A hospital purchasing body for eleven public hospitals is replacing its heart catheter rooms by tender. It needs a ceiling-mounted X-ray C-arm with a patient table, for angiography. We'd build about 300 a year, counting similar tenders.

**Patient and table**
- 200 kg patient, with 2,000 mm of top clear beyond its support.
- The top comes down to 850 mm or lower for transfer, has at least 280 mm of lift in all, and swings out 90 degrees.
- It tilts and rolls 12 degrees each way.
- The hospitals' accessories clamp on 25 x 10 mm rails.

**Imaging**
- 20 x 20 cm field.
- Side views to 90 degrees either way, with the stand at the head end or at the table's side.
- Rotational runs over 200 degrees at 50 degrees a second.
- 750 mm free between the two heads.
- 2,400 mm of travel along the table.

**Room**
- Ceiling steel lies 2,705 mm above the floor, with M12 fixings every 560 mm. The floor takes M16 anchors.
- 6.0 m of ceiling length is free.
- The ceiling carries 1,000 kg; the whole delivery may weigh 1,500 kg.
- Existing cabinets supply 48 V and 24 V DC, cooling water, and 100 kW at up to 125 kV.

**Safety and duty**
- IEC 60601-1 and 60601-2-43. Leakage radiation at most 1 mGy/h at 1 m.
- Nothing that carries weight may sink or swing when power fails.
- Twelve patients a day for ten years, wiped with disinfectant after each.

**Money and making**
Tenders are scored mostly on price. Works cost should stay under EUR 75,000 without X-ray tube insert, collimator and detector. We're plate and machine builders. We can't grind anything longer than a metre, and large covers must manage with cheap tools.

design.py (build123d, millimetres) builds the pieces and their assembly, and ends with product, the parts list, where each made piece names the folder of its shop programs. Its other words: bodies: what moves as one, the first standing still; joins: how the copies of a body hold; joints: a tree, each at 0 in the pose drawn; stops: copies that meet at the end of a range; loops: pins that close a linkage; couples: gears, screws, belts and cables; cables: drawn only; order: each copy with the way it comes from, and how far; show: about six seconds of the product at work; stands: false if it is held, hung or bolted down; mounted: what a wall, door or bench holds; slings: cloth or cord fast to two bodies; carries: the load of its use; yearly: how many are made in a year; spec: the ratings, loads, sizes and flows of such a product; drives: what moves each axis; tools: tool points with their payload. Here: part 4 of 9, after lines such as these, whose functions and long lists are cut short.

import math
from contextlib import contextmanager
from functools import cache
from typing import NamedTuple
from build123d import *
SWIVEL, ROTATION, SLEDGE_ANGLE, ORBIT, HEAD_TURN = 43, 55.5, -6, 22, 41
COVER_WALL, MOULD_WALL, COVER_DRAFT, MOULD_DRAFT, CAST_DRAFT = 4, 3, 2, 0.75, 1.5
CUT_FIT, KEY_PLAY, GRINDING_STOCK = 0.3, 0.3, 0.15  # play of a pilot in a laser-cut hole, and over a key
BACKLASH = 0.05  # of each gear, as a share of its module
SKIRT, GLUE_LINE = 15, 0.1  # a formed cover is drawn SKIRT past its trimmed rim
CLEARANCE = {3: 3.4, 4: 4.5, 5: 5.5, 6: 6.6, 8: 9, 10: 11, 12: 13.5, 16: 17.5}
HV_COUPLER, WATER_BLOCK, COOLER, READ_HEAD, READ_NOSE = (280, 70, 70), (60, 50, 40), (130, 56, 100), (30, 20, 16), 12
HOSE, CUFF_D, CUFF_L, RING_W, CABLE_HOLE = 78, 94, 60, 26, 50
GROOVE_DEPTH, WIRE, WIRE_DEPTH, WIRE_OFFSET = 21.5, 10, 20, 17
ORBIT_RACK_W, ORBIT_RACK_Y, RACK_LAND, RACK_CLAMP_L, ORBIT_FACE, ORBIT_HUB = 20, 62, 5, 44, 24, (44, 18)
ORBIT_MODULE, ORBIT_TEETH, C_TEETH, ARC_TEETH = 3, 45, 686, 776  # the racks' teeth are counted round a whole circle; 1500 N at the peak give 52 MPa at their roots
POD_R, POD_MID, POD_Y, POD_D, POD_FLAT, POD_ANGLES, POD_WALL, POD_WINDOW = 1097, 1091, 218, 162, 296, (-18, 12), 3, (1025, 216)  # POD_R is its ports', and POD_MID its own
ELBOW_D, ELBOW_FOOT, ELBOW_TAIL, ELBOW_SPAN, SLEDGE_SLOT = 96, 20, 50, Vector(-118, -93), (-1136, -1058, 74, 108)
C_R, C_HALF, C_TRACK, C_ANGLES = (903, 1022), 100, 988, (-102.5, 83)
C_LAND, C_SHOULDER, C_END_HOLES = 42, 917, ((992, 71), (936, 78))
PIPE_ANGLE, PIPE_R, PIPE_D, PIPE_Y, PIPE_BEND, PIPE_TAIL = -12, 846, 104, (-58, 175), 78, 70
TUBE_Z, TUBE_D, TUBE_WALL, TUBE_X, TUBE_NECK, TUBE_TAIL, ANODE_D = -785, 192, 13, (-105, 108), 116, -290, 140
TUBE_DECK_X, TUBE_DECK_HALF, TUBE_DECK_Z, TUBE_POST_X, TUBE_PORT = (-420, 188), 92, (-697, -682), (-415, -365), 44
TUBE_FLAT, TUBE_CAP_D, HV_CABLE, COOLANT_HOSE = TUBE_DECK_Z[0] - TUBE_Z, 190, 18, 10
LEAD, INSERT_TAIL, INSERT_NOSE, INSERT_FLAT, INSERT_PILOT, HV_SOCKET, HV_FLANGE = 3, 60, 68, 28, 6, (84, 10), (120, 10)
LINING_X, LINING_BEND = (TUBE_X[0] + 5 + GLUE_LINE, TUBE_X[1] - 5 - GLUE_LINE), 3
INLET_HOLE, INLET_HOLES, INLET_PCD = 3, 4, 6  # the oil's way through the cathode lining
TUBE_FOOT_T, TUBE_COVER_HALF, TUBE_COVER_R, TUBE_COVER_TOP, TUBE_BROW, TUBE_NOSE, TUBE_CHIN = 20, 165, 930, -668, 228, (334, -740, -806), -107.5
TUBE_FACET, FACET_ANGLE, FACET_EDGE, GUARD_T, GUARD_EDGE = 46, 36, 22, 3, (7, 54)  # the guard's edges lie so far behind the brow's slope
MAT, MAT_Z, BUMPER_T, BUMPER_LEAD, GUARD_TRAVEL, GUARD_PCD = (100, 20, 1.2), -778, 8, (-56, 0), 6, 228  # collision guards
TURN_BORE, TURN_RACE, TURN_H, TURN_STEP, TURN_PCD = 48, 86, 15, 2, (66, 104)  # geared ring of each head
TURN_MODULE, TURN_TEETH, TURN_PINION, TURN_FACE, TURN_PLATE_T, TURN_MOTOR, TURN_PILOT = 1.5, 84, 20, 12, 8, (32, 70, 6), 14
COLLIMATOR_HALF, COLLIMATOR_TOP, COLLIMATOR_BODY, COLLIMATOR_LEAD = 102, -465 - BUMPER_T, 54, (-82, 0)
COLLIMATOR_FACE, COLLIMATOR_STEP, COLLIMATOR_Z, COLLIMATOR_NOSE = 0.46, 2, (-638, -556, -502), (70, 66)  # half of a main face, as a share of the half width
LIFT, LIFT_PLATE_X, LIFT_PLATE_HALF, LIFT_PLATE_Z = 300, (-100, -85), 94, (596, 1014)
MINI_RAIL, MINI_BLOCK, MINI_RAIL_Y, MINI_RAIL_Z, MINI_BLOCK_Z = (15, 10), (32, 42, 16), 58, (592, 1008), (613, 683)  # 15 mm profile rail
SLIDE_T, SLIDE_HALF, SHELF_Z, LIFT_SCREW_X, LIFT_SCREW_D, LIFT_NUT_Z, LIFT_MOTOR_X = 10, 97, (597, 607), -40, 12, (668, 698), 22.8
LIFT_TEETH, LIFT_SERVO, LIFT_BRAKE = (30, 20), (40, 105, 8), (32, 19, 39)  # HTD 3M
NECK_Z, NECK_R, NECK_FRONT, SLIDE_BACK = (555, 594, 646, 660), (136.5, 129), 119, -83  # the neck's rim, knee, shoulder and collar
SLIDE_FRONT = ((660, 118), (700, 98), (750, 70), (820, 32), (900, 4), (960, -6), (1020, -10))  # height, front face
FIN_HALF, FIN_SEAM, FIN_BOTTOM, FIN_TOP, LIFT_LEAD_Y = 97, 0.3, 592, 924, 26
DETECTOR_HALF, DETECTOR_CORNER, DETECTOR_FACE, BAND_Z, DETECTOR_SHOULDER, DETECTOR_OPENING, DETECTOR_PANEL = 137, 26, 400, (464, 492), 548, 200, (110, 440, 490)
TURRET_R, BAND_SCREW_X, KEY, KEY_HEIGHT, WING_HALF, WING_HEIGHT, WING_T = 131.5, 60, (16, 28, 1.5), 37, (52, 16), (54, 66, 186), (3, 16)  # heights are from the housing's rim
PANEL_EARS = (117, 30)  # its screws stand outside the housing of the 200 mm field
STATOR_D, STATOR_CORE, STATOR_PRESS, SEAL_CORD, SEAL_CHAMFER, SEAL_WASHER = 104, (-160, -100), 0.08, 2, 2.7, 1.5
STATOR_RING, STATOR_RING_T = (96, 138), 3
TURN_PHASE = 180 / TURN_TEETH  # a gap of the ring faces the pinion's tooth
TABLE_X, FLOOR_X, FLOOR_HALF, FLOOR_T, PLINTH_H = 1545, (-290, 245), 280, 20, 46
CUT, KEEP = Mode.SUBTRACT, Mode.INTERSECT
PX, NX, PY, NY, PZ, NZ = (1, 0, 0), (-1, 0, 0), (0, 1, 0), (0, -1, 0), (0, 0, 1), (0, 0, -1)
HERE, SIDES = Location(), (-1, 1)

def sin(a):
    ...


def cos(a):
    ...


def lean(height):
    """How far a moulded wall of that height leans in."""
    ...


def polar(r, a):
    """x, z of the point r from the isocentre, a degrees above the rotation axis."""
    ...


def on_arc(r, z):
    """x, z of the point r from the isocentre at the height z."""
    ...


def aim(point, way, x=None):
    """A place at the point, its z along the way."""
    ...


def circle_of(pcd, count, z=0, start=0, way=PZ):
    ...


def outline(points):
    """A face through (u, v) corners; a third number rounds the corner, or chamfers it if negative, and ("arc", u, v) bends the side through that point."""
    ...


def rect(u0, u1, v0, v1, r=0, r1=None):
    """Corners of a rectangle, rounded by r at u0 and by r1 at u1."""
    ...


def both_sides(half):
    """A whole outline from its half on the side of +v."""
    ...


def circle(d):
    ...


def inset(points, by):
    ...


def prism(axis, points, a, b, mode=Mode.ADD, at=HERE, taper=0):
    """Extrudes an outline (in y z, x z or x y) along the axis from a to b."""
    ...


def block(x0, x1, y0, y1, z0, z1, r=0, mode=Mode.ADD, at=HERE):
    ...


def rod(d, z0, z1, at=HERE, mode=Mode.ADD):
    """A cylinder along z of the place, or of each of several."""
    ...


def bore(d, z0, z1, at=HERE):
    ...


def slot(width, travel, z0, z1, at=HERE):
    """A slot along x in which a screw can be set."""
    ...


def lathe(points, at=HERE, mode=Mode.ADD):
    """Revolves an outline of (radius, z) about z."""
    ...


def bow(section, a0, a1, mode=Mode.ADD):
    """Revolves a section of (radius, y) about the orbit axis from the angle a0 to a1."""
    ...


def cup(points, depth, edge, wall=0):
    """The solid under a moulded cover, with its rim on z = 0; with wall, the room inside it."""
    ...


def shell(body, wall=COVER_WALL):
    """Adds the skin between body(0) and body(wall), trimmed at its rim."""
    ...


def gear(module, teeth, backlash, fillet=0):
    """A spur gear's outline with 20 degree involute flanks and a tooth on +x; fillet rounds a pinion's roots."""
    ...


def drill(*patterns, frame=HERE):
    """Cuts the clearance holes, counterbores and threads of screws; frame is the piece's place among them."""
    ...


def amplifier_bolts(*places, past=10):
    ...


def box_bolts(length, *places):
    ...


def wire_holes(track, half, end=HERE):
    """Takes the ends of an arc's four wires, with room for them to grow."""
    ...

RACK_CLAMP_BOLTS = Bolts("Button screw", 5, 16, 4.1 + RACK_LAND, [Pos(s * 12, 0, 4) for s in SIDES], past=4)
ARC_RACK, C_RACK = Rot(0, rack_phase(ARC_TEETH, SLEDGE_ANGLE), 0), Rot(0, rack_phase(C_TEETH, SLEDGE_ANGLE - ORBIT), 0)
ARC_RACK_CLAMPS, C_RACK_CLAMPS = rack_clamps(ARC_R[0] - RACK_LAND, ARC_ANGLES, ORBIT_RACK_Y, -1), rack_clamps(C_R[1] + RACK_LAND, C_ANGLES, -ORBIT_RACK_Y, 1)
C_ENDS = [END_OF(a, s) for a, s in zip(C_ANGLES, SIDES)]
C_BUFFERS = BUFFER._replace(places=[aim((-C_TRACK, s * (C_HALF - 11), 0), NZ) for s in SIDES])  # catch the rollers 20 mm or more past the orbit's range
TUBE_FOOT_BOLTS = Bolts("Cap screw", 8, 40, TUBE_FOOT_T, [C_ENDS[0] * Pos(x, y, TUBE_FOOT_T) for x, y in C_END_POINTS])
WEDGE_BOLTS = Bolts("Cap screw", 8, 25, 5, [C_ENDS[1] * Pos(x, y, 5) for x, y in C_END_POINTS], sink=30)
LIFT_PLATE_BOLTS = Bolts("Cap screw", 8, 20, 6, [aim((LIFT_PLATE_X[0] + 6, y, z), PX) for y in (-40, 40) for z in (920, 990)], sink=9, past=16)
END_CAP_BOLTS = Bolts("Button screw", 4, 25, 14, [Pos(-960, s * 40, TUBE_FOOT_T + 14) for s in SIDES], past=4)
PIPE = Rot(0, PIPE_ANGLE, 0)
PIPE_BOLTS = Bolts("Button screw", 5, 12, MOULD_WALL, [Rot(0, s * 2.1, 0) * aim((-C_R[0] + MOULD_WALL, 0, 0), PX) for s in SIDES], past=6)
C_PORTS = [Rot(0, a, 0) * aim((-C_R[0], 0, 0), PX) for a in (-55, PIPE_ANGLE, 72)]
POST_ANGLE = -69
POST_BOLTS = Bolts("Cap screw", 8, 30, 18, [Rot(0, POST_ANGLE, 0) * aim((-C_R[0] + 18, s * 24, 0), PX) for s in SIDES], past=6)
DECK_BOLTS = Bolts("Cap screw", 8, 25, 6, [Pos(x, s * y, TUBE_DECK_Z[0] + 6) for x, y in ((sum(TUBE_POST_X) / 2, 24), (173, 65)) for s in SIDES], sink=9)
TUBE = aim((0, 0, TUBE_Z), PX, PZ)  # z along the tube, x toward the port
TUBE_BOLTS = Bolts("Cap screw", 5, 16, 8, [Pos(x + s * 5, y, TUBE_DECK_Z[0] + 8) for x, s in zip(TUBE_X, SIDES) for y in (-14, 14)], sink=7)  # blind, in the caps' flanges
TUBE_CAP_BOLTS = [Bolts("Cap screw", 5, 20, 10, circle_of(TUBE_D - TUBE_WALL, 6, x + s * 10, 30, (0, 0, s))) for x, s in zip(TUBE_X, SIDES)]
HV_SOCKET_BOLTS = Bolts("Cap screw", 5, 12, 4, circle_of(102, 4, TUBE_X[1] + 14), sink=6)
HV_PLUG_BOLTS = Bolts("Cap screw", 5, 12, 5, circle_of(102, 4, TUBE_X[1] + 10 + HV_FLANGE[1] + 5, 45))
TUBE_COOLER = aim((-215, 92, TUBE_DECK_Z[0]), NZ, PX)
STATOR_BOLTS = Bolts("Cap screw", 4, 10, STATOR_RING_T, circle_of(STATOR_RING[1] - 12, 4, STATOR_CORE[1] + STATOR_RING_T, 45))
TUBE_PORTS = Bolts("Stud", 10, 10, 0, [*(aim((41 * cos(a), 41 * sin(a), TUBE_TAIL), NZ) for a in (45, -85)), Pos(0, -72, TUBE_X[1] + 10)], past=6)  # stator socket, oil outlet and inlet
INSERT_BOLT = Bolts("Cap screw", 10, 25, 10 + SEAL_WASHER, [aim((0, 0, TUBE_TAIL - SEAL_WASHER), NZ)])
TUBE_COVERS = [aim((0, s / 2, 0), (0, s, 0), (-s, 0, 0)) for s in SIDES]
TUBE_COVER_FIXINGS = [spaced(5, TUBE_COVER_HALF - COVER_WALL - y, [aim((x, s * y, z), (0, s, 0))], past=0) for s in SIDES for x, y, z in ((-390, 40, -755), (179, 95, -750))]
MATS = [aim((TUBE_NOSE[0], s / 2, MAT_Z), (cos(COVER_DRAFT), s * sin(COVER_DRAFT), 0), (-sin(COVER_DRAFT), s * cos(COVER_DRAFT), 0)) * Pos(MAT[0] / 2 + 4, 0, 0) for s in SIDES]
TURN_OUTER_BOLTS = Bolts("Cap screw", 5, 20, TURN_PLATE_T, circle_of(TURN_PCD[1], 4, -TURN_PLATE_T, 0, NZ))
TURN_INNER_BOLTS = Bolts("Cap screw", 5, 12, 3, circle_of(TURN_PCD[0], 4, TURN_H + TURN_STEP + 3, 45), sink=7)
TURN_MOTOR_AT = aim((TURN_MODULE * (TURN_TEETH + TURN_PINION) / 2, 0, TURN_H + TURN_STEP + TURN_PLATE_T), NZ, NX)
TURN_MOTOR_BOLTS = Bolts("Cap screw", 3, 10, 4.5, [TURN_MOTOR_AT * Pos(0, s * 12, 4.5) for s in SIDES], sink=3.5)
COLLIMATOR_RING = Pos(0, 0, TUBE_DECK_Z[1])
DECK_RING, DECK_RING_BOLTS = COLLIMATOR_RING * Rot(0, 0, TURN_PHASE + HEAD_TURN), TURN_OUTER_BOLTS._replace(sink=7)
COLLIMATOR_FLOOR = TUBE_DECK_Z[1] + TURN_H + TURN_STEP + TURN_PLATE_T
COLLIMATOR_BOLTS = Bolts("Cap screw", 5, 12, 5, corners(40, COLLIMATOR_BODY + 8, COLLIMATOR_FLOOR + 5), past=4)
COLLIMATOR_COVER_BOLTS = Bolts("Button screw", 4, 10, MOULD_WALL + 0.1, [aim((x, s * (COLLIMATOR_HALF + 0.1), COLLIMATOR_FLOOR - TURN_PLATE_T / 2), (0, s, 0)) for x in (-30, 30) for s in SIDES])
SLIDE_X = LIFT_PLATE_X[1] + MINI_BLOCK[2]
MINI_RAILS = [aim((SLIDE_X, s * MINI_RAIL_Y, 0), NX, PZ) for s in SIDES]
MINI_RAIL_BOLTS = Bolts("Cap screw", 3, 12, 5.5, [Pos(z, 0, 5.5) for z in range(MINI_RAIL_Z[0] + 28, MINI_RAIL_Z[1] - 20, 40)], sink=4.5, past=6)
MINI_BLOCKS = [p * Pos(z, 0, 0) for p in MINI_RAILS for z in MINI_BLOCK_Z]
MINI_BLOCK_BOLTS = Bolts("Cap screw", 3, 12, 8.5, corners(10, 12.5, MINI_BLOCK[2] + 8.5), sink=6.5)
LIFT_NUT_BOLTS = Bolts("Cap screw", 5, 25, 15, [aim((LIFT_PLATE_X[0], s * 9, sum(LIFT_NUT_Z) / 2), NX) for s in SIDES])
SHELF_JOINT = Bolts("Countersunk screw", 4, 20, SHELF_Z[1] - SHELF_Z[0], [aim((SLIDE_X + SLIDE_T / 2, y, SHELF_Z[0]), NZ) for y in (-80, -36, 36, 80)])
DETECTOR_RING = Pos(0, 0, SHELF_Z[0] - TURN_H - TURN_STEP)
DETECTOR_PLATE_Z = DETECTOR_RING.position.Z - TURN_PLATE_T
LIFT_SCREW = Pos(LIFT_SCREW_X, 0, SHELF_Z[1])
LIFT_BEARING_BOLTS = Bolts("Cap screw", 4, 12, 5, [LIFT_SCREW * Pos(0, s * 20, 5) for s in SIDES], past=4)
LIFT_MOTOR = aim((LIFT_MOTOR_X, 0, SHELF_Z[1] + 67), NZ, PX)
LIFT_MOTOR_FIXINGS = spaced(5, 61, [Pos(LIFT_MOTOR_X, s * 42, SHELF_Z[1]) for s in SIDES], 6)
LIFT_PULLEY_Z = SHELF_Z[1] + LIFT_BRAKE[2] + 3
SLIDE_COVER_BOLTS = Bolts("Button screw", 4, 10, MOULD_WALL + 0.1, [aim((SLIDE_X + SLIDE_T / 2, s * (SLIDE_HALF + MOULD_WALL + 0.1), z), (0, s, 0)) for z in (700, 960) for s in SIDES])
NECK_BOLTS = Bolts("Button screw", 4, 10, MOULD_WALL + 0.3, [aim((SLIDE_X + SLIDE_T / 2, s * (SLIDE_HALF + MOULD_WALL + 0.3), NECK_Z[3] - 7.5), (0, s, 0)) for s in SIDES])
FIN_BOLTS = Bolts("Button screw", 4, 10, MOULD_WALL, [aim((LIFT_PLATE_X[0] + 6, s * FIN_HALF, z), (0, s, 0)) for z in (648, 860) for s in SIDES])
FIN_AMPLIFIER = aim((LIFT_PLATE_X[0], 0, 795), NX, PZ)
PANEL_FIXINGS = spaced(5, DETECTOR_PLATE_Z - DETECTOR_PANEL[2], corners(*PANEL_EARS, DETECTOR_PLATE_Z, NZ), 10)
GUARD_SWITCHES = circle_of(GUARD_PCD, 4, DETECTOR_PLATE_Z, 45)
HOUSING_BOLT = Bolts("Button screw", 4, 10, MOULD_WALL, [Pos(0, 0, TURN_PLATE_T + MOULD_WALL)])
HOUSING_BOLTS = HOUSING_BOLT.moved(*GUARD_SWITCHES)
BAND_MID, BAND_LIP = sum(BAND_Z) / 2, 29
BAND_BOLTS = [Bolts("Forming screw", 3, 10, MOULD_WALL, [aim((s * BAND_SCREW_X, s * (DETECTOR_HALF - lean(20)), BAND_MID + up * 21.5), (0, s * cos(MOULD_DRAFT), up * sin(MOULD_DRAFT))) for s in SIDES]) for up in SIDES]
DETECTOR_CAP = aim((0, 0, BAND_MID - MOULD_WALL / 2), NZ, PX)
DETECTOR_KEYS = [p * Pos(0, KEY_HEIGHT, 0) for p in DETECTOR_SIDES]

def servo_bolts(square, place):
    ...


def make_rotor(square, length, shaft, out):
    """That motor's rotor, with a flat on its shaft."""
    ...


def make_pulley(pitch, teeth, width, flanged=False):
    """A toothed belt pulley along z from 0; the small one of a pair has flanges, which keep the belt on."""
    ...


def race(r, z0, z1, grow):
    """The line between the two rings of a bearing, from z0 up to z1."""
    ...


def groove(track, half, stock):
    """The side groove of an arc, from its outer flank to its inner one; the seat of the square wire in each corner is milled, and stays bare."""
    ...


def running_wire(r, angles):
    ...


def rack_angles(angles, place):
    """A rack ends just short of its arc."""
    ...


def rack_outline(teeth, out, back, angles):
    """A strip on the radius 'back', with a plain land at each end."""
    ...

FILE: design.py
@cache
def elbow_body(wall):
    """Turns the hose back along the pod; z = 0 is the pod's end, and +x points to the hose."""
    r, end, bead = ELBOW_D / 2 - wall, -ELBOW_TAIL + wall, ELBOW_D / 2 + 7
    with BuildPart() as part:
        revolve(Pos(0, 0, ELBOW_FOOT) * circle(2 * r), Axis((ELBOW_SPAN.length / 2, 0, ELBOW_FOOT), PY), 180)
        lathe(inset([(-20, 0), (bead, 0, -3), (bead, 10), (ELBOW_D / 2, 17), (ELBOW_D / 2, 40), (-20, 40)], wall) & outline(rect(0, 100, 0, ELBOW_FOOT)))
        lathe([(0, end), (r, end, 0.6 * wall - 3.5), (r, ELBOW_FOOT), (0, ELBOW_FOOT)], Pos(ELBOW_SPAN.length, 0, 0))
    return part.part


def make_hose_elbow():
    with BuildPart() as part:
        add(elbow_body(0))
        add(elbow_body(POD_WALL), mode=CUT)
        bore(CABLE_HOLE, -1, POD_WALL + 1)
        bore(HOSE + 1, -1, POD_WALL + 1, Pos(ELBOW_SPAN.length, 0, -ELBOW_TAIL))
    return part.part


# ======== The C ========
def c_section(stock=0):
    return both_sides([(C_R[1], C_HALF, 3), *groove(C_TRACK, C_HALF, stock), (C_SHOULDER, C_HALF, 36), (C_R[0], C_LAND + 12, 60)])


def c_void():
    return both_sides([(C_R[1] - 8, 63, -4), (948, 63), (C_R[0] + 12, 56, -7)])


def make_c_body():
    with BuildPart() as part:
        bow(c_section(), *C_ANGLES)
        bow(c_void(), C_ANGLES[0] - 1, C_ANGLES[1] + 1, CUT)
        bore(CABLE_HOLE, -20, 5, C_PORTS)
        drill(TUBE_FOOT_BOLTS, WEDGE_BOLTS, POST_BOLTS, PIPE_BOLTS.moved(PIPE), RACK_CLAMP_BOLTS.moved(*C_RACK_CLAMPS))
    return part.part


def make_c_outer_wire():
    return running_wire(C_TRACK + WIRE_OFFSET, C_ANGLES)


def make_c_inner_wire():
    return running_wire(C_TRACK - WIRE_OFFSET, C_ANGLES)


def make_c_rack():
    """Outer teeth; it is bonded to the C's back, and clamped on the plain land at each end"""
    with BuildPart() as part:
        prism("y", rack_outline(C_TEETH, 1, C_R[1], rack_angles(C_ANGLES, C_RACK)), -ORBIT_RACK_W / 2, ORBIT_RACK_W / 2)
        bore(CLEARANCE[5], -12, 0, [(C_RACK * Pos(0, -ORBIT_RACK_Y, 0)).inverse() * p for p in RACK_CLAMP_BOLTS.moved(*C_RACK_CLAMPS).places])
    return part.part


@cache
def pipe_body(wall):
    """Leads the bundle from the far side into the hollow C, on which its neck stands."""
    (y0, y1), r, neck = PIPE_Y, PIPE_D / 2 - wall, C_LAND - 4 - wall
    across, tail = aim((-PIPE_R, 0, 0), PY), Pos(-PIPE_R, y1 + PIPE_BEND, -PIPE_BEND)
    seam = [] if wall else [(r, y1 - 26), (r - 0.8, y1 - 25), (r, y1 - 24)]
    with BuildPart() as part:
        prism("x", rect(-neck, neck, -neck - 8, neck + 8, 8 - wall), -PIPE_R, -C_R[0], taper=MOULD_DRAFT)
        bow(rect(PIPE_R - 20, C_R[0] - wall, -C_HALF, C_HALF), -10, 10, KEEP)
        lathe([(0, y0 + wall - 3), (r, y0 + wall, 8 - wall), *seam, (r, y1), (0, y1)], across)
        revolve((across * Pos(0, 0, y1)) * circle(2 * r), Axis((-PIPE_R, y1, -PIPE_BEND), NX), 90)
        lathe([(0, 0), (r, 0), (r, -PIPE_TAIL - wall), (0, -PIPE_TAIL - wall - 6)], tail)
    return part.part


def pipe_half(side):
    with BuildPart() as part:
        add(pipe_body(0))
        add(pipe_body(MOULD_WALL), mode=CUT)
        split(bisect_by=Plane((-PIPE_R, 0, 0), z_dir=(side, 0, 0)))
        if side < 0:
            bore(CABLE_HOLE, -5, 4, aim((-C_R[0], 0, 0), PX))
            drill(PIPE_BOLTS)
    return part.part


def make_pipe_base():
    return pipe_half(-1)


def make_pipe_lid():
    return pipe_half(1)


def tube_foot_section():
    a, z = C_ANGLES[0], TUBE_DECK_Z[0]
    out = lambda r: (polar(r, a)[0] - TUBE_FOOT_T * sin(a), polar(r, a)[1] - TUBE_FOOT_T * cos(a))
    return [polar(C_R[1] - 5, a), out(C_R[1] - 5), (*out(790), 20), (195, z, 2), (-z * sin(-90 - a) / cos(-90 - a), z, 2)]


def make_tube_foot():
    with BuildPart() as part:
        prism("y", tube_foot_section(), -95, 95)
        wire_holes(C_TRACK, C_HALF, C_ENDS[0])
        drill(TUBE_FOOT_BOLTS, C_BUFFERS.moved(C_ENDS[0]), DECK_BOLTS, END_CAP_BOLTS.moved(C_ENDS[0]), *(f[0] for f in TUBE_COVER_FIXINGS[1::2]))
    return part.part


def end_cap_body(wall):
    top = TUBE_FOOT_T + END_CAP_BOLTS.grip
    with BuildPart() as part:
        add(cup(rect(-C_R[1], -C_R[0] - 1, -C_HALF, C_HALF, 6), top, 4, wall))
        block(-C_R[1], -C_R[0], -0.6, 0.6, top - 1, top, mode=CUT)  # seam
    return part.part


def make_c_end_cap():
    t = MOULD_WALL
    with BuildPart() as part:
        shell(end_cap_body, t)
        prism("z", rect(-C_R[0] - 20, -C_R[0] + 5, -C_HALF + t, C_HALF - t), 0, TUBE_FOOT_T + 0.5, CUT, taper=MOULD_DRAFT)
        for seat in END_CAP_BOLTS.places:
            lathe([(0, -1), (5, -1), (4.7, -END_CAP_BOLTS.grip), (0, -END_CAP_BOLTS.grip)], seat)
        drill(END_CAP_BOLTS)
    return part.part


def tube_post_section():
    (x0, x1), r, z = TUBE_POST_X, C_R[0], TUBE_DECK_Z[0]
    heel, toe = (x0, -math.sqrt(r * r - x0 * x0)), POST_ANGLE - 1.3
    pad = lambda along: (polar(r - 18, POST_ANGLE)[0] + along * sin(POST_ANGLE), polar(r - 18, POST_ANGLE)[1] + along * cos(POST_ANGLE))
    return [(x0, z, 2), heel, ("arc", *polar(r, POST_ANGLE + 2)), polar(r, toe), (*pad(-20), 2), (*pad((x1 - pad(0)[0]) / sin(POST_ANGLE)), 6), (x1, z, 2)]


def make_tube_post():
    with BuildPart() as part:
        prism("y", tube_post_section(), -40, 40)
        drill(POST_BOLTS, DECK_BOLTS, *(f[0] for f in TUBE_COVER_FIXINGS[::2]))
    return part.part


def make_tube_deck():
    (x0, x1), y = TUBE_DECK_X, TUBE_DECK_HALF
    with BuildPart() as part:
        wing = TUBE_COOLER.position.Y + COOLER[1] / 2
        prism("z", [(x0, 42, 8), (-305, wing, 20), (-128, wing, 15), (-100, y, 15), (x1, y, 8), (x1, -y, 8), (-130, -y, 60), (x0, -42, 8)], *TUBE_DECK_Z)
        bore(TUBE_PORT, *TUBE_DECK_Z)
        bore(24, *TUBE_DECK_Z, Rot(0, 0, HEAD_TURN) * Pos(*COLLIMATOR_LEAD))
        drill(DECK_BOLTS, TUBE_BOLTS, DECK_RING_BOLTS.moved(DECK_RING), box_bolts(COOLER[0], TUBE_COOLER))
    return part.part


def make_tube_housing():
    """Oil enters at the cathode end, flows round the insert and through the stator, and leaves at the tail for the cooler."""
    r, b, c, (x0, x1) = TUBE_D / 2, TUBE_D / 2 - TUBE_WALL, SEAL_CHAMFER, TUBE_X
    with BuildPart() as part:
        lathe([(b + c, x0), (r, x0), (r, x1), (b + c, x1), (b, x1 - c), (b, x0 + c)])
        block(TUBE_FLAT, r + 1, -r, r, *TUBE_X, mode=CUT)
        bore(TUBE_PORT - 4, TUBE_FLAT - 2, r, aim((0, 0, 0), PX))  # the beam leaves through the thinned wall
        drill(*TUBE_CAP_BOLTS)
    return part.part


def make_barrel_lining():
    """Lead sheet dressed into the barrel; 3 mm pass a ten-thousandth of a 125 kV beam, and leave 3 mm round the insert for the oil."""
    r = TUBE_D / 2 - TUBE_WALL - GLUE_LINE
    with BuildPart() as part:
        lathe(rect(r - LEAD, r, *LINING_X))
        bore(TUBE_PORT - 4, 0, r + 1, aim((0, 0, 0), PX))
    return part.part


def end_lining(hole, z, seats, d):
    """A lead disc that closes an end of the barrel's lining."""
    with BuildPart() as part:
        lathe(rect(hole / 2, TUBE_D / 2 - TUBE_WALL - LEAD - 0.3, z, z + LEAD))
        bore(d, -30, 30, seats)
    return part.part


def make_anode_lining():
    return end_lining(STATOR_RING[0] - 2, STATOR_CORE[1] + STATOR_RING_T + GLUE_LINE, STATOR_BOLTS.places, 8)


def make_cathode_lining():
    """The oil enters through holes as narrow as the lead is thick, which shut out the slanting rays from the focus."""
    inlet = [TUBE_PORTS.places[2] * p for p in circle_of(INLET_PCD, INLET_HOLES)]
    return end_lining(HV_SOCKET[0] + 0.4, TUBE_X[1] - 5 - GLUE_LINE - LEAD, inlet, INLET_HOLE)


def make_neck_lining():
    """A lead cup over the anode cap's neck and tail."""
    r, z = TUBE_NECK / 2 + GLUE_LINE, TUBE_TAIL - GLUE_LINE
    with BuildPart() as part:
        lathe([(9, z), (r, z, LINING_BEND), (r, TUBE_X[0] - 13), (r + LEAD, TUBE_X[0] - 13), (r + LEAD, z - LEAD, LINING_BEND + LEAD), (9, z - LEAD)])
        bore(19, 0, 2 * LEAD, TUBE_PORTS.places[:2])
    return part.part


def make_tube_socket():
    """The ceramic high-voltage socket; its flatted recess centres and clocks the insert's cathode end."""
    (d, reach), (flange, t), x = HV_SOCKET, HV_FLANGE, TUBE_X[1]
    with BuildPart() as part:
        rod(d - 0.04, x - 10 - reach, x + 10)
        rod(flange, x + 10, x + 10 + t)
        with BuildPart(mode=CUT):
            lathe([(0, x - 21), (INSERT_NOSE / 2 + 2, x - 21), (INSERT_NOSE / 2 + 0.03, x - 19), (INSERT_NOSE / 2 + 0.03, x - 9), (0, x - 9)])
            block(-50, -INSERT_FLAT - 0.03, -50, 50, 0, x, mode=CUT)
        drill(HV_SOCKET_BOLTS, HV_PLUG_BOLTS)
    return part.part


def make_tube_plug():
    """The flat plug of the high-voltage cable, which leaves it toward the near side."""
    z = TUBE_X[1] + 10 + HV_FLANGE[1]
    with BuildPart() as part:
        rod(HV_FLANGE[0], z, z + HV_PLUG_BOLTS.grip)
        lathe([(0, z), (HV_SOCKET[0] / 2, z), (HV_SOCKET[0] / 2, z + 24, -2), (0, z + 24)])
        rod(HV_CABLE + 4, 0, 70, aim((0, 0, z + 12.5), PY))
        drill(HV_PLUG_BOLTS)
    return part.part


def make_tube_fitting(passage):
    """A hose nipple or a sealed socket on an M10 stud, with the seal under its hexagon."""
    with BuildPart() as part:
        rod(TUBE_PORTS.d, -TUBE_PORTS.length, 18)
        prism("z", [(8 * cos(a), 8 * sin(a)) for a in range(0, 360, 60)], 0, 9)
        if passage:
            bore(passage, -TUBE_PORTS.length, 18)
    return part.part


def make_tube_seal():
    """An O-ring in the corner between a cap and the barrel's chamfer, which squeezes it by 21%; its cord has eight sides"""
    seat = SEAL_CHAMFER * (1 - sin(45))
    with BuildPart() as part:
        lathe([(TUBE_D / 2 - TUBE_WALL + seat + SEAL_CORD / 2 * cos(a), seat + SEAL_CORD / 2 * sin(a)) for a in range(0, 360, 45)])
    return part.part


def make_bonded_seal():
    with BuildPart() as part:
        lathe(rect(5.1, 8, 0, SEAL_WASHER))
    return part.part


def make_tube_anode_cap():
    r, n, x, s = TUBE_CAP_D / 2, TUBE_NECK / 2, TUBE_X[0], TUBE_D / 2 - TUBE_WALL - 0.03
    floor, pilot = TUBE_TAIL + 10, INSERT_TAIL / 2 + 0.03
    with BuildPart() as part:
        lathe([(0, TUBE_TAIL), (n - 2.5, TUBE_TAIL), (n, TUBE_TAIL + 2.5), (n, x - 10, 3), (r, x - 10), (r, x), (s, x), (s, x + 4), (s - 1, x + 5), (STATOR_D / 2, x + 5),
               (STATOR_D / 2, STATOR_CORE[0]), (STATOR_D / 2 - 3, STATOR_CORE[0]), (STATOR_D / 2 - 3, floor + INSERT_PILOT),
               (pilot + 1, floor + INSERT_PILOT), (pilot, floor + INSERT_PILOT - 1), (pilot, floor), (0, floor)])
        block(TUBE_FLAT, r + 1, -r, r, x - 11, x + 1, mode=CUT)
        drill(TUBE_CAP_BOLTS[0], INSERT_BOLT, STATOR_BOLTS, TUBE_PORTS)
        drill(TUBE_BOLTS, frame=TUBE)
    return part.part


def make_tube_cathode_cap():
    r, x, s = TUBE_CAP_D / 2, TUBE_X[1], TUBE_D / 2 - TUBE_WALL - 0.03
    with BuildPart() as part:
        lathe([(0, x + 10), (r, x + 10), (r, x), (s, x), (s, x - 4), (s - 1, x - 5), (0, x - 5)])
        block(TUBE_FLAT, r + 1, -r, r, x - 1, x + 11, mode=CUT)
        bore(HV_SOCKET[0], x - 5, x + 10)
        drill(TUBE_CAP_BOLTS[1], HV_SOCKET_BOLTS, TUBE_PORTS)
        drill(TUBE_BOLTS, frame=TUBE)
    return part.part


def make_tube_insert():
    """Vacuum envelope with the anode disc, its rotor and the flat-emitter cathode."""
    a, tail = ANODE_D / 2, TUBE_TAIL + 10
    with BuildPart() as part:
        lathe([(0, tail), (INSERT_TAIL / 2, tail), (INSERT_TAIL / 2, -70, -5), (a + 7, -60, -5), (a + 7, 45, -6), (INSERT_NOSE / 2, 70), (INSERT_NOSE / 2, 98), (0, 98)])
        block(-50, -INSERT_FLAT, -50, 50, 84, 98, mode=CUT)
        lathe([(12, tail + 30), (28, tail + 30), (28, -64), (a + 5, -56), (a + 5, 40), (30, 66), (0.01, 66), (0.01, 2), (a - 24, 2), (a, -3), (a, -38), (12, -38), (12, -85), (24, -90), (24, -215), (12, -220)], mode=CUT)
        rod(22, 14, 68, Pos(a - 24, 0, 0))
        drill(INSERT_BOLT)
    return part.part


def make_anode_stator():
    """Its core is pressed into the anode cap, against a shoulder."""
    r, (x0, x1) = (STATOR_D + STATOR_PRESS) / 2, STATOR_CORE
    with BuildPart() as part:
        lathe([(32, x0 - 20), (46, x0 - 20, -2), (46, x0), (r, x0), (r, x1), (46, x1), (46, x1 + 20, -2), (32, x1 + 20)])
    return part.part


def make_stator_ring():
    """Keeps the stator on its shoulder when the hot cap grows away from it."""
    z0, z1 = STATOR_CORE[1], STATOR_CORE[1] + STATOR_RING_T
    with BuildPart() as part:
        rod(STATOR_RING[1], z0, z1)
        bore(STATOR_RING[0], z0, z1)
        drill(STATOR_BOLTS)
    return part.part


@cache
def tube_cover_body(side, wall):
    """Its wall follows the C's shoulder, and a broad facet runs all round its face."""
    r, top, (nose, high, low), depth = TUBE_COVER_R, TUBE_COVER_TOP, TUBE_NOSE, TUBE_COVER_HALF - 0.5
    points = [(*on_arc(r, top), 58), (TUBE_BROW, top, 60), (nose, high, 50), (nose, low, 50), (*polar(r, TUBE_CHIN), 60), ("arc", *polar(r, -80))]
    points = [(p[0], -side * p[1], p[2]) if p[0] == "arc" else (-side * p[0], *p[1:]) for p in points]
    shoulder = depth - TUBE_FACET - wall * sin((FACET_ANGLE + COVER_DRAFT) / 2) / cos((FACET_ANGLE - COVER_DRAFT) / 2)
    with BuildPart() as part:
        for z0, z1, taper in ((-SKIRT, shoulder, COVER_DRAFT), (shoulder, depth - wall, FACET_ANGLE)):
            prism("z", inset(points, (wall + z0 * sin(COVER_DRAFT)) / cos(COVER_DRAFT)), z0, z1, taper=taper)
        fillet([e for e in part.edges() if e.center().Z > 0 and e.bounding_box().size.Z < 0.1], FACET_EDGE - wall)
    return part.part


def tube_cover_notches(side):
    """Outline and depth from the rim of the openings for the collimator and the C."""
    at, (r0, r1), (a0, a1) = lambda r, a: (side * r * cos(a), r * sin(a)), (C_R[0] - 1.5, TUBE_COVER_R + 11), (-48, C_ANGLES[0] - 2.5)
    band = [at(r0, a0), ("arc", *at(r0, (a0 + a1) / 2)), at(r0, a1), at(r1, a1), ("arc", *at(r1, (a0 + a1) / 2)), at(r1, a0)]
    return [(rect(-100, 100, TUBE_COVER_TOP - 22, TUBE_COVER_TOP + 14), 96), (band, C_HALF + 0.5)]


def tube_cover(side):
    with BuildPart() as part:
        shell(lambda wall: tube_cover_body(side, wall))
        for points, depth in tube_cover_notches(side):
            prism("z", points, 0, depth, CUT)
        drill(*(f[1] for f in TUBE_COVER_FIXINGS[side + 1:side + 3]), frame=TUBE_COVERS[side > 0])
        bore(6.5, -COVER_WALL - 1, 1, TUBE_COVERS[side > 0].inverse() * MATS[side > 0])  # the switch mat's lead
    return part.part


def make_tube_near_cover():
    return tube_cover(-1)


def make_tube_far_cover():
    return tube_cover(1)


@cache
def guard_body(side):
    """The band of the tube cover that its guard takes: across the nose, and up the side behind the brow."""
    nose, high, _ = TUBE_NOSE
    slope = math.degrees(math.atan2(TUBE_COVER_TOP - high, nose - TUBE_BROW))
    on_edge = lambda behind, z: (-side * (nose - (z - high + behind / cos(slope)) * cos(slope) / sin(slope)), z)
    top, (upper, lower) = TUBE_COVER_TOP - GUARD_EDGE[0], GUARD_EDGE
    with BuildPart() as part:
        add(tube_cover_body(side, -GUARD_T))
        prism("z", [on_edge(upper, top), on_edge(lower, top), on_edge(lower, high - 90), on_edge(upper, high - 90)], 0.5, TUBE_COVER_HALF + 10, KEEP, taper=MOULD_DRAFT)
    return part.part


def tube_guard(side):
    """A rubber skin, bonded over a switch mat. It stands 3 mm proud, as a formed sheet takes no sharp recess"""
    with BuildPart() as part:
        add(guard_body(side))
        add(tube_cover_body(side, -GLUE_LINE), mode=CUT)
        block(-MAT[0] / 2 - 1, MAT[0] / 2 + 1, -MAT[1] / 2 - 0.5, MAT[1] / 2 + 0.5, -1, MAT[2], mode=CUT, at=TUBE_COVERS[side > 0].inverse() * MATS[side > 0])
    return part.part


def make_tube_guard():
    return tube_guard(-1)


def make_tube_far_guard():
    return tube_guard(1)


def make_switch_mat():
    length, width, t = MAT
    with BuildPart() as part:
        block(-length / 2, length / 2, -width / 2, width / 2, 0, t)
    return part.part


# ======== Turning rings and collimator ========
def make_turn_ring_outer():
    with BuildPart() as part:
        prism("z", gear(TURN_MODULE, TURN_TEETH, TURN_MODULE * BACKLASH), 0, TURN_H)
        lathe([(0, 0), *race(TURN_RACE / 2, 0, TURN_H, 0.03), (0, TURN_H)], mode=CUT)
        drill(TURN_OUTER_BOLTS)
    return part.part


def make_turn_ring_inner():
    top = TURN_H + TURN_STEP
    with BuildPart() as part:
        lathe([*race(TURN_RACE / 2, 0, TURN_H, -0.03), (TURN_RACE / 2 - 0.03, top), (TURN_BORE / 2, top), (TURN_BORE / 2, 0)])
        bore(TURN_RACE, 0, TURN_STEP)
        drill(TURN_INNER_BOLTS)
    return part.part


def make_turn_gearmotor():
    d, length, shaft = TURN_MOTOR
    with BuildPart() as part:
        rod(d, -length + 16, 0)
        rod(d - 4, -length, -length + 16)
        rod(TURN_PILOT - 0.04, 0, 2)
        bore(shaft + 0.06, -20, 2)
        bore(shaft + 6, -14, -8)
        drill(TURN_MOTOR_BOLTS, frame=TURN_MOTOR_AT)
    return part.part


def make_turn_shaft():
    with BuildPart() as part:
        rod(TURN_MOTOR[2] + 0.02, -19.9, 23)
        rod(TURN_MOTOR[2] + 5.8, -13.95, -8.05)
    return part.part


def make_turn_pinion():
    with BuildPart() as part:
        prism("z", gear(TURN_MODULE, TURN_PINION, TURN_MODULE * BACKLASH), 0, TURN_FACE)
        bore(TURN_MOTOR[2], 0, TURN_FACE)
    return part.part


def turn_motor_seat(ring):
    """The beam's or cables' hole, and the seats of the inner ring and the motor."""
    bore(TURN_BORE - 14, 0, 40, ring)
    bore(TURN_PILOT, -5, 15, ring * TURN_MOTOR_AT)
    drill(TURN_INNER_BOLTS.moved(ring), TURN_MOTOR_BOLTS.moved(ring))


def collimator_plan(half, r, by=0):
    """An octagon with rounded corners, made smaller all round by so much."""
    a, b = half - by, COLLIMATOR_FACE * half - by * sin(22.5) / cos(22.5)
    return both_sides([(u, v, r - by) for u, v in ((a, b), (b, a), (-b, a), (-a, b))])


def make_collimator_plate():
    with BuildPart() as part:
        prism("z", collimator_plan(COLLIMATOR_HALF, 14, MOULD_WALL), COLLIMATOR_FLOOR - TURN_PLATE_T, COLLIMATOR_FLOOR)
        turn_motor_seat(COLLIMATOR_RING)
        bore(20, -700, -600, Pos(*COLLIMATOR_LEAD))
        drill(COLLIMATOR_BOLTS, COLLIMATOR_COVER_BOLTS)
    return part.part


def make_collimator():
    """Lead leaves, copper filters and dose chamber in one unit."""
    half, z = COLLIMATOR_BODY, COLLIMATOR_FLOOR
    with BuildPart() as part:
        block(-half, half, -half - 16, half + 16, z, z + 5, 6)
        block(-half, half, -half, half, z, -520, 10)
        rod(104, -520, COLLIMATOR_TOP - 4)
        lathe([(0, z), (17, z), (42, COLLIMATOR_TOP - 7), (0, COLLIMATOR_TOP - 7)], mode=CUT)
        drill(COLLIMATOR_BOLTS)
    return part.part


@cache
def collimator_cover_body(wall):
    """A collar, an eight-sided skirt, a faceted cone and a round nose, with a step between each and the next."""
    rim, (z1, z2, z3), (waist, nose), top = COLLIMATOR_FLOOR - TURN_PLATE_T - 2, COLLIMATOR_Z, COLLIMATOR_NOSE, COLLIMATOR_TOP - wall
    plan, knee = lambda by: collimator_plan(COLLIMATOR_HALF, 14, by + wall), z2 - wall / 4
    with BuildPart() as part:
        prism("z", plan(-lean(COLLIMATOR_FLOOR - rim)), rim, z1 - wall, taper=MOULD_DRAFT)
        prism("z", plan(COLLIMATOR_STEP), z1 - wall, knee, taper=MOULD_DRAFT)
        loft([Pos(0, 0, knee) * outline(plan(COLLIMATOR_STEP + 1 + lean(knee - z1 + wall))), Pos(0, 0, z3 - wall) * outline(collimator_plan(waist, 50, 0.6 * wall))], ruled=True)
        lathe([(0, z3 - wall), (nose - wall, z3 - wall), (nose - wall - lean(top - z3 + wall), top, 0.6 * wall - 3), (0, top)])
    return part.part


def make_collimator_cover():
    with BuildPart() as part:
        add(collimator_cover_body(0))
        add(collimator_cover_body(MOULD_WALL), mode=CUT)
        bore(92, COLLIMATOR_TOP - 5, COLLIMATOR_TOP)
        bore(6.5, COLLIMATOR_TOP - 5, COLLIMATOR_TOP, Pos(*BUMPER_LEAD))
        drill(COLLIMATOR_COVER_BOLTS)
    return part.part


def make_collimator_bumper():
    """A switching ring of foam round the beam's exit."""
    z = COLLIMATOR_TOP
    with BuildPart() as part:
        lathe([(46, z + GLUE_LINE), (COLLIMATOR_NOSE[1] - 1, z + GLUE_LINE), (COLLIMATOR_NOSE[1] - 1, z + BUMPER_T, -2), (46, z + BUMPER_T)])
    return part.part


# ======== Detector lift and detector ========
def wedge_section():
    a, x = C_ANGLES[1], LIFT_PLATE_X[0]
    inner, outer = polar(C_R[0], a), polar(C_R[1], a)
    return [inner, outer, (x, outer[1]), (x, inner[1])]


def make_detector_wedge():
    with BuildPart() as part:
        prism("y", wedge_section(), -C_HALF, C_HALF)
        wire_holes(C_TRACK, C_HALF, C_ENDS[1])
        drill(WEDGE_BOLTS, LIFT_PLATE_BOLTS, C_BUFFERS.moved(C_ENDS[1]))
    return part.part


def make_lift_plate():
    (z0, z1), y = LIFT_PLATE_Z, LIFT_PLATE_HALF
    with BuildPart() as part:
        prism("x", [(-y, z0, 14), (y, z0, 14), (y, 897, 3), (C_HALF, 897, 2), (C_HALF, z1, 4), (-C_HALF, z1, 4), (-C_HALF, 897, 2), (-y, 897, 3)], *LIFT_PLATE_X)
        bore(17, -20, 20, [aim((LIFT_PLATE_X[0], s * LIFT_LEAD_Y, sum(LIFT_NUT_Z) / 2), PX) for s in SIDES])  # cable ways
        drill(LIFT_PLATE_BOLTS, MINI_BLOCK_BOLTS.moved(*MINI_BLOCKS), LIFT_NUT_BOLTS, FIN_BOLTS, amplifier_bolts(FIN_AMPLIFIER))
    return part.part


@cache
def fin_body(side, wall):
    """Fills the corner between the C and the lift; the room inside is open toward both."""
    x, knee = LIFT_PLATE_X[1] - 1, 895
    belly = [(-190, FIN_BOTTOM, 70), ("arc", -335, 682), (-455, 825)]
    edge = [(x + 9, FIN_BOTTOM), *belly, (-400, FIN_TOP + 20), (x + 9, FIN_TOP + 20)] if wall else [(x, FIN_BOTTOM), *belly, (-400, FIN_TOP), (-118, FIN_TOP), (-114, knee), (x, knee)]
    with BuildPart() as part:
        prism("y", inset(edge, wall), side * FIN_SEAM, side * (FIN_HALF - wall), taper=MOULD_DRAFT)
        fillet([e for e in part.edges() if abs(e.center().Y) > FIN_HALF - wall - 1 and e.center().Z < 780 and e.center().X < x - 5], 14 - wall)
    return part.part


def fin_cover(side):
    with BuildPart() as part:
        add(fin_body(side, 0))
        add(fin_body(side, MOULD_WALL), mode=CUT)
        bow(both_sides([(C_R[1], C_HALF + 1), (C_SHOULDER - 1, C_HALF + 1, 36), (C_R[0] - 1, C_LAND + 12, 60), (C_R[0] - 3, 0)]), 50, 90, CUT)
        bow(rect(C_SHOULDER + 14, C_R[1], -C_HALF, C_HALF), 50, 90, CUT)
        drill(FIN_BOLTS)
    return part.part


def make_fin_near_cover():
    return fin_cover(-1)


def make_fin_far_cover():
    return fin_cover(1)

def profile_rail(width, height, x0, x1, grow=0, mode=Mode.ADD):
    w, waist = width / 2 + grow, width * 0.1
    half = [(w, -grow), (w, 0.45 * height + grow), (w - waist, 0.55 * height + grow), (w - waist, 0.7 * height - grow), (w, 0.8 * height - grow), (w, height + grow)]
    prism("x", half + [(-y, z) for y, z in half[::-1]], x0, x1, mode)


def guide_block(rail, size, bolts):
    (width, length, height) = size
    with BuildPart() as part:
        block(-length / 2, length / 2, -width / 2, width / 2, 0.25 * rail[1], height)
        profile_rail(*rail, -length, length, 0.03, CUT)
        drill(bolts)
    return part.part


def make_slide_rail():
    with BuildPart() as part:
        profile_rail(*MINI_RAIL, *MINI_RAIL_Z)
        drill(MINI_RAIL_BOLTS)
    return part.part


def make_slide_plate():
    with BuildPart() as part:
        prism("x", rect(-SLIDE_HALF, SLIDE_HALF, SHELF_Z[1], LIFT_PLATE_Z[1]), SLIDE_X, SLIDE_X + SLIDE_T)
        prism("x", rect(-37, 37, LIFT_NUT_Z[0], LIFT_NUT_Z[1] + LIFT, 6), SLIDE_X, SLIDE_X + SLIDE_T, CUT)  # its ends stop the nut
        drill(MINI_RAIL_BOLTS.moved(*MINI_RAILS), SHELF_JOINT, SLIDE_COVER_BOLTS, NECK_BOLTS)
    return part.part


def make_slide_shelf():
    with BuildPart() as part:
        block(SLIDE_X, NECK_FRONT - 8, -SLIDE_HALF + 4, SLIDE_HALF - 4, *SHELF_Z)
        fillet(part.edges().filter_by(Axis.Z).group_by(Axis.X)[-1], 70)
        turn_motor_seat(DETECTOR_RING)
        bore(TURN_MOTOR[0] + 1, -5, 0, DETECTOR_RING * TURN_MOTOR_AT)
        drill(SHELF_JOINT, LIFT_BEARING_BOLTS, LIFT_MOTOR_FIXINGS[0])
    return part.part


def make_lift_nut():
    with BuildPart() as part:
        block(LIFT_PLATE_X[1], LIFT_SCREW_X + 16, -16, 16, *LIFT_NUT_Z)
        bore(LIFT_SCREW_D + 0.06, 0, 200, LIFT_SCREW)
        drill(LIFT_NUT_BOLTS)
    return part.part


def make_lift_screw():
    """With its pulley, the brake's disc, and the collar that runs in the fixed bearing."""
    z = LIFT_PULLEY_Z - SHELF_Z[1]
    with BuildPart() as part:
        rod(LIFT_SCREW_D, 3, LIFT_NUT_Z[1] + LIFT + 4 - SHELF_Z[1])
        rod(18, 7.05, 12.95)
        rod(LIFT_BRAKE[0] - 6, LIFT_BRAKE[1] + 3.1, LIFT_BRAKE[1] + 6.9)
        add(Pos(0, 0, z) * make_pulley(3, LIFT_TEETH[0], 11))
    return part.part


def make_lift_bearing():
    with BuildPart() as part:
        block(-8, 8, -26, 26, 0, 5, 6)
        rod(28, 0, 19)
        bore(LIFT_SCREW_D + 0.06, 2.9, 19)
        bore(18.2, 7, 13)
        drill(LIFT_BEARING_BOLTS, frame=LIFT_SCREW)
    return part.part


def make_lift_brake():
    """Springs shut it on the screw itself, so the detector stays up without its belt: 0.5 N m against the 0.11 that its weight gives"""
    d, z0, z1 = LIFT_BRAKE
    with BuildPart() as part:
        lathe(rect(LIFT_SCREW_D / 2 + 0.2, d / 2, z0, z1))
        bore(d - 5, z0 + 3, z0 + 7)
    return part.part


def make_lift_rotor():
    """With its pulley."""
    with BuildPart() as part:
        add(make_rotor(*LIFT_SERVO, 25))
        add(Pos(0, 0, LIFT_MOTOR.position.Z - LIFT_PULLEY_Z - 11) * make_pulley(3, LIFT_TEETH[1], 11, True))
    return part.part


def make_lift_motor_plate():
    with BuildPart() as part:
        block(-22, 22, -50, 50, 0, 6, 6)
        bore(0.6 * LIFT_SERVO[0] + CUT_FIT, 0, 6)
        drill(servo_bolts(LIFT_SERVO[0], LIFT_MOTOR), frame=LIFT_MOTOR)
        for seat in LIFT_MOTOR_FIXINGS[1].places:  # the belt is tensioned here
            slot(CLEARANCE[5], 5, 0, 6, Pos((LIFT_MOTOR.inverse() * seat).position))
    return part.part


def slide_plan(front, wall):
    half = lambda x: SLIDE_HALF + MOULD_WALL - wall - lean(x - SLIDE_X - SLIDE_T)
    r, front = 16 + max(front, 0) * 0.5 - wall, front - wall * 1.1
    return both_sides([(SLIDE_BACK, half(SLIDE_BACK)), (front, half(front), r)])


def slide_level(z, up):
    """The plane of a cover's upper (1) or lower end, drafted toward the front; its normal points into the cover."""
    return Plane((SLIDE_BACK, 0, z), z_dir=(-sin(MOULD_DRAFT), 0, -up * cos(MOULD_DRAFT)))


@cache
def slide_hood_body(wall):
    """Flares from the top of the C down to the neck."""
    with BuildPart() as part:
        loft([Pos(0, 0, z) * outline(slide_plan(x, wall)) for z, x in SLIDE_FRONT])
        split(bisect_by=slide_level(SLIDE_FRONT[-1][0] - wall, 1))
    return part.part


def make_slide_hood():
    with BuildPart() as part:
        add(slide_hood_body(0))
        add(slide_hood_body(MOULD_WALL), mode=CUT)
        drill(SLIDE_COVER_BOLTS)
    return part.part


@cache
def slide_neck_body(wall):
    """A round dome over the detector's turret, with a collar up to the hood; it is open toward the lift."""
    (rim, knee, shoulder, top), (r0, r1) = NECK_Z, NECK_R
    with BuildPart() as part:
        lathe([(0, rim), (r0 - wall, rim), (r0 - wall - lean(knee - rim), knee), (r1 - wall, shoulder - wall, 22 - wall), (0, shoulder - wall)])
        prism("z", slide_plan(NECK_FRONT, wall - lean(top - 1 - knee)), knee, top - 1, taper=MOULD_DRAFT)
        prism("z", rect(SLIDE_BACK, 200, -200, 200), rim, top, KEEP, taper=MOULD_DRAFT)
    return part.part


def make_slide_neck():
    with BuildPart() as part:
        add(slide_neck_body(0))
        add(slide_neck_body(MOULD_WALL), mode=CUT)
        drill(NECK_BOLTS)
    return part.part


def make_detector_plate():
    with BuildPart() as part:
        rod(254, DETECTOR_PLATE_Z, DETECTOR_PLATE_Z + TURN_PLATE_T)
        bore(TURN_BORE - 8, 0, 700)
        drill(TURN_OUTER_BOLTS.moved(DETECTOR_RING * Rot(0, 0, TURN_PHASE - HEAD_TURN)), PANEL_FIXINGS[0])
        bore(12, 0, TURN_PLATE_T, GUARD_SWITCHES)
    return part.part


def make_guard_switch():
    """Screws into the detector plate. Its spring draws the plunger, and the detector's shell with it, toward the patient; a touch lifts the shell, and the contacts open within 1 mm"""
    with BuildPart() as part:
        rod(12, 0, TURN_PLATE_T - 0.5)
        prism("z", [(9 * cos(a), 9 * sin(a)) for a in range(0, 360, 60)], -36, 0)
        bore(7.06, -26, TURN_PLATE_T)
        bore(12, -26, GUARD_TRAVEL - 18)
    return part.part


def make_guard_plunger():
    with BuildPart() as part:
        rod(7, -26, TURN_PLATE_T)
        rod(11.8, -26, -18)
        drill(HOUSING_BOLT)
    return part.part


def make_detector_panel():
    (half, z0, z1), (x, y) = DETECTOR_PANEL, PANEL_EARS
    with BuildPart() as part:
        block(-half, half, -half, half, z0, z1, 8)
        block(-half + 4, half - 4, -half + 4, half - 4, z0 - 22, z0, 6)  # scatter grid
        block(-x - 8, x + 8, -y - 12, y + 12, z1 - PANEL_FIXINGS[1].grip, z1, 6)  # mounting ears
        drill(PANEL_FIXINGS[1])
    return part.part


def detector_plan(by=0):
    half = DETECTOR_HALF - by
    return rect(-half, half, -half, half, DETECTOR_CORNER - by)


@cache
def detector_body(wall):
    """Square, with sloping corners, up to a shoulder; from there a round turret turns inside the neck."""
    top, z = DETECTOR_RING.position.Z + MOULD_WALL, DETECTOR_SHOULDER
    with BuildPart() as part:
        prism("z", detector_plan(wall), BAND_MID + MOULD_WALL / 2, top, taper=MOULD_DRAFT)
        lathe(inset([(-200, 0), (200, 0), (200, z - 22), (DETECTOR_HALF + 15, z), (TURRET_R + lean(top - z), z), (TURRET_R, top), (-200, top)], wall) & outline(rect(0, 300, 0, 700)), mode=KEEP)
    return part.part


def make_detector_housing():
    with BuildPart() as part:
        add(detector_body(0))
        add(detector_body(MOULD_WALL), mode=CUT)
        bore(DETECTOR_OPENING, DETECTOR_PLATE_Z, SHELF_Z[0])
        bore(4.5, -MOULD_WALL - 1, 1, DETECTOR_KEYS)  # the keys' leads
        drill(HOUSING_BOLTS, BAND_BOLTS[1])
    return part.part


def make_detector_key():
    """Runs the detector's lift from beside the patient; one lies on each side."""
    width, height, t = KEY
    with BuildPart() as part:
        block(-width / 2, width / 2, -height / 2, height / 2, 0, t, 6)
    return part.part


def make_detector_wing():
    """A rubber wedge that stands up beside the neck on a bonded foot, and passes a touch there on to the guard switches."""
    (wide, narrow), (z0, z1, z2), (gap, t) = WING_HALF, WING_HEIGHT, WING_T
    with BuildPart() as part:
        prism("z", [(-wide, z0, 6), (wide, z0, 6), (narrow, z2, 10), (-narrow, z2, 10)], gap, t, taper=12)
        prism("z", rect(6 - wide, wide - 6, z0 + 1, z1, 3), gap, 0, taper=COVER_DRAFT)
    return part.part


def make_detector_band():
    """An H in section: the rims of housing and cap stand in its two grooves."""
    t, half = MOULD_WALL, BAND_Z[1] - BAND_MID
    with BuildPart() as part:
        for up in SIDES:
            for outer, inner, height in ((-2 - t, -2, half), (t + 0.2, t + 4.6, BAND_LIP)):
                with BuildPart():
                    prism("z", detector_plan(outer), BAND_MID, BAND_MID + up * height, taper=MOULD_DRAFT)
                    prism("z", detector_plan(inner), BAND_MID, BAND_MID + up * height, CUT, taper=-MOULD_DRAFT)
            for s in SIDES:  # ribs behind the lip take the screws
                prism("z", rect(s * BAND_SCREW_X - 2.4, s * BAND_SCREW_X + 2.4, *sorted((s * (DETECTOR_HALF - t - 3), s * (DETECTOR_HALF - t - 7.4)))), BAND_MID, BAND_MID + up * BAND_LIP, taper=MOULD_DRAFT)
        with BuildPart():
            prism("z", detector_plan(-3), BAND_MID - t / 2, BAND_MID + t / 2)
            prism("z", detector_plan(t + 2), BAND_MID - t, BAND_MID + t, CUT)
        drill(*BAND_BOLTS)
    return part.part


def detector_cap_body(wall):
    """z = 0 is its rim, and z runs toward the tube."""
    return cup(detector_plan(), DETECTOR_CAP.position.Z - DETECTOR_FACE, 12, wall)


def make_detector_cap():
    with BuildPart() as part:
        shell(detector_cap_body, MOULD_WALL)
        drill(BAND_BOLTS[0], frame=DETECTOR_CAP)
    return part.part


# ======== Table base and column ========
def plinth_plan(by):
    return rect(FLOOR_X[0] + by, FLOOR_X[1] - by, -FLOOR_HALF + by, FLOOR_HALF - by, 130 - by, 50 - by)
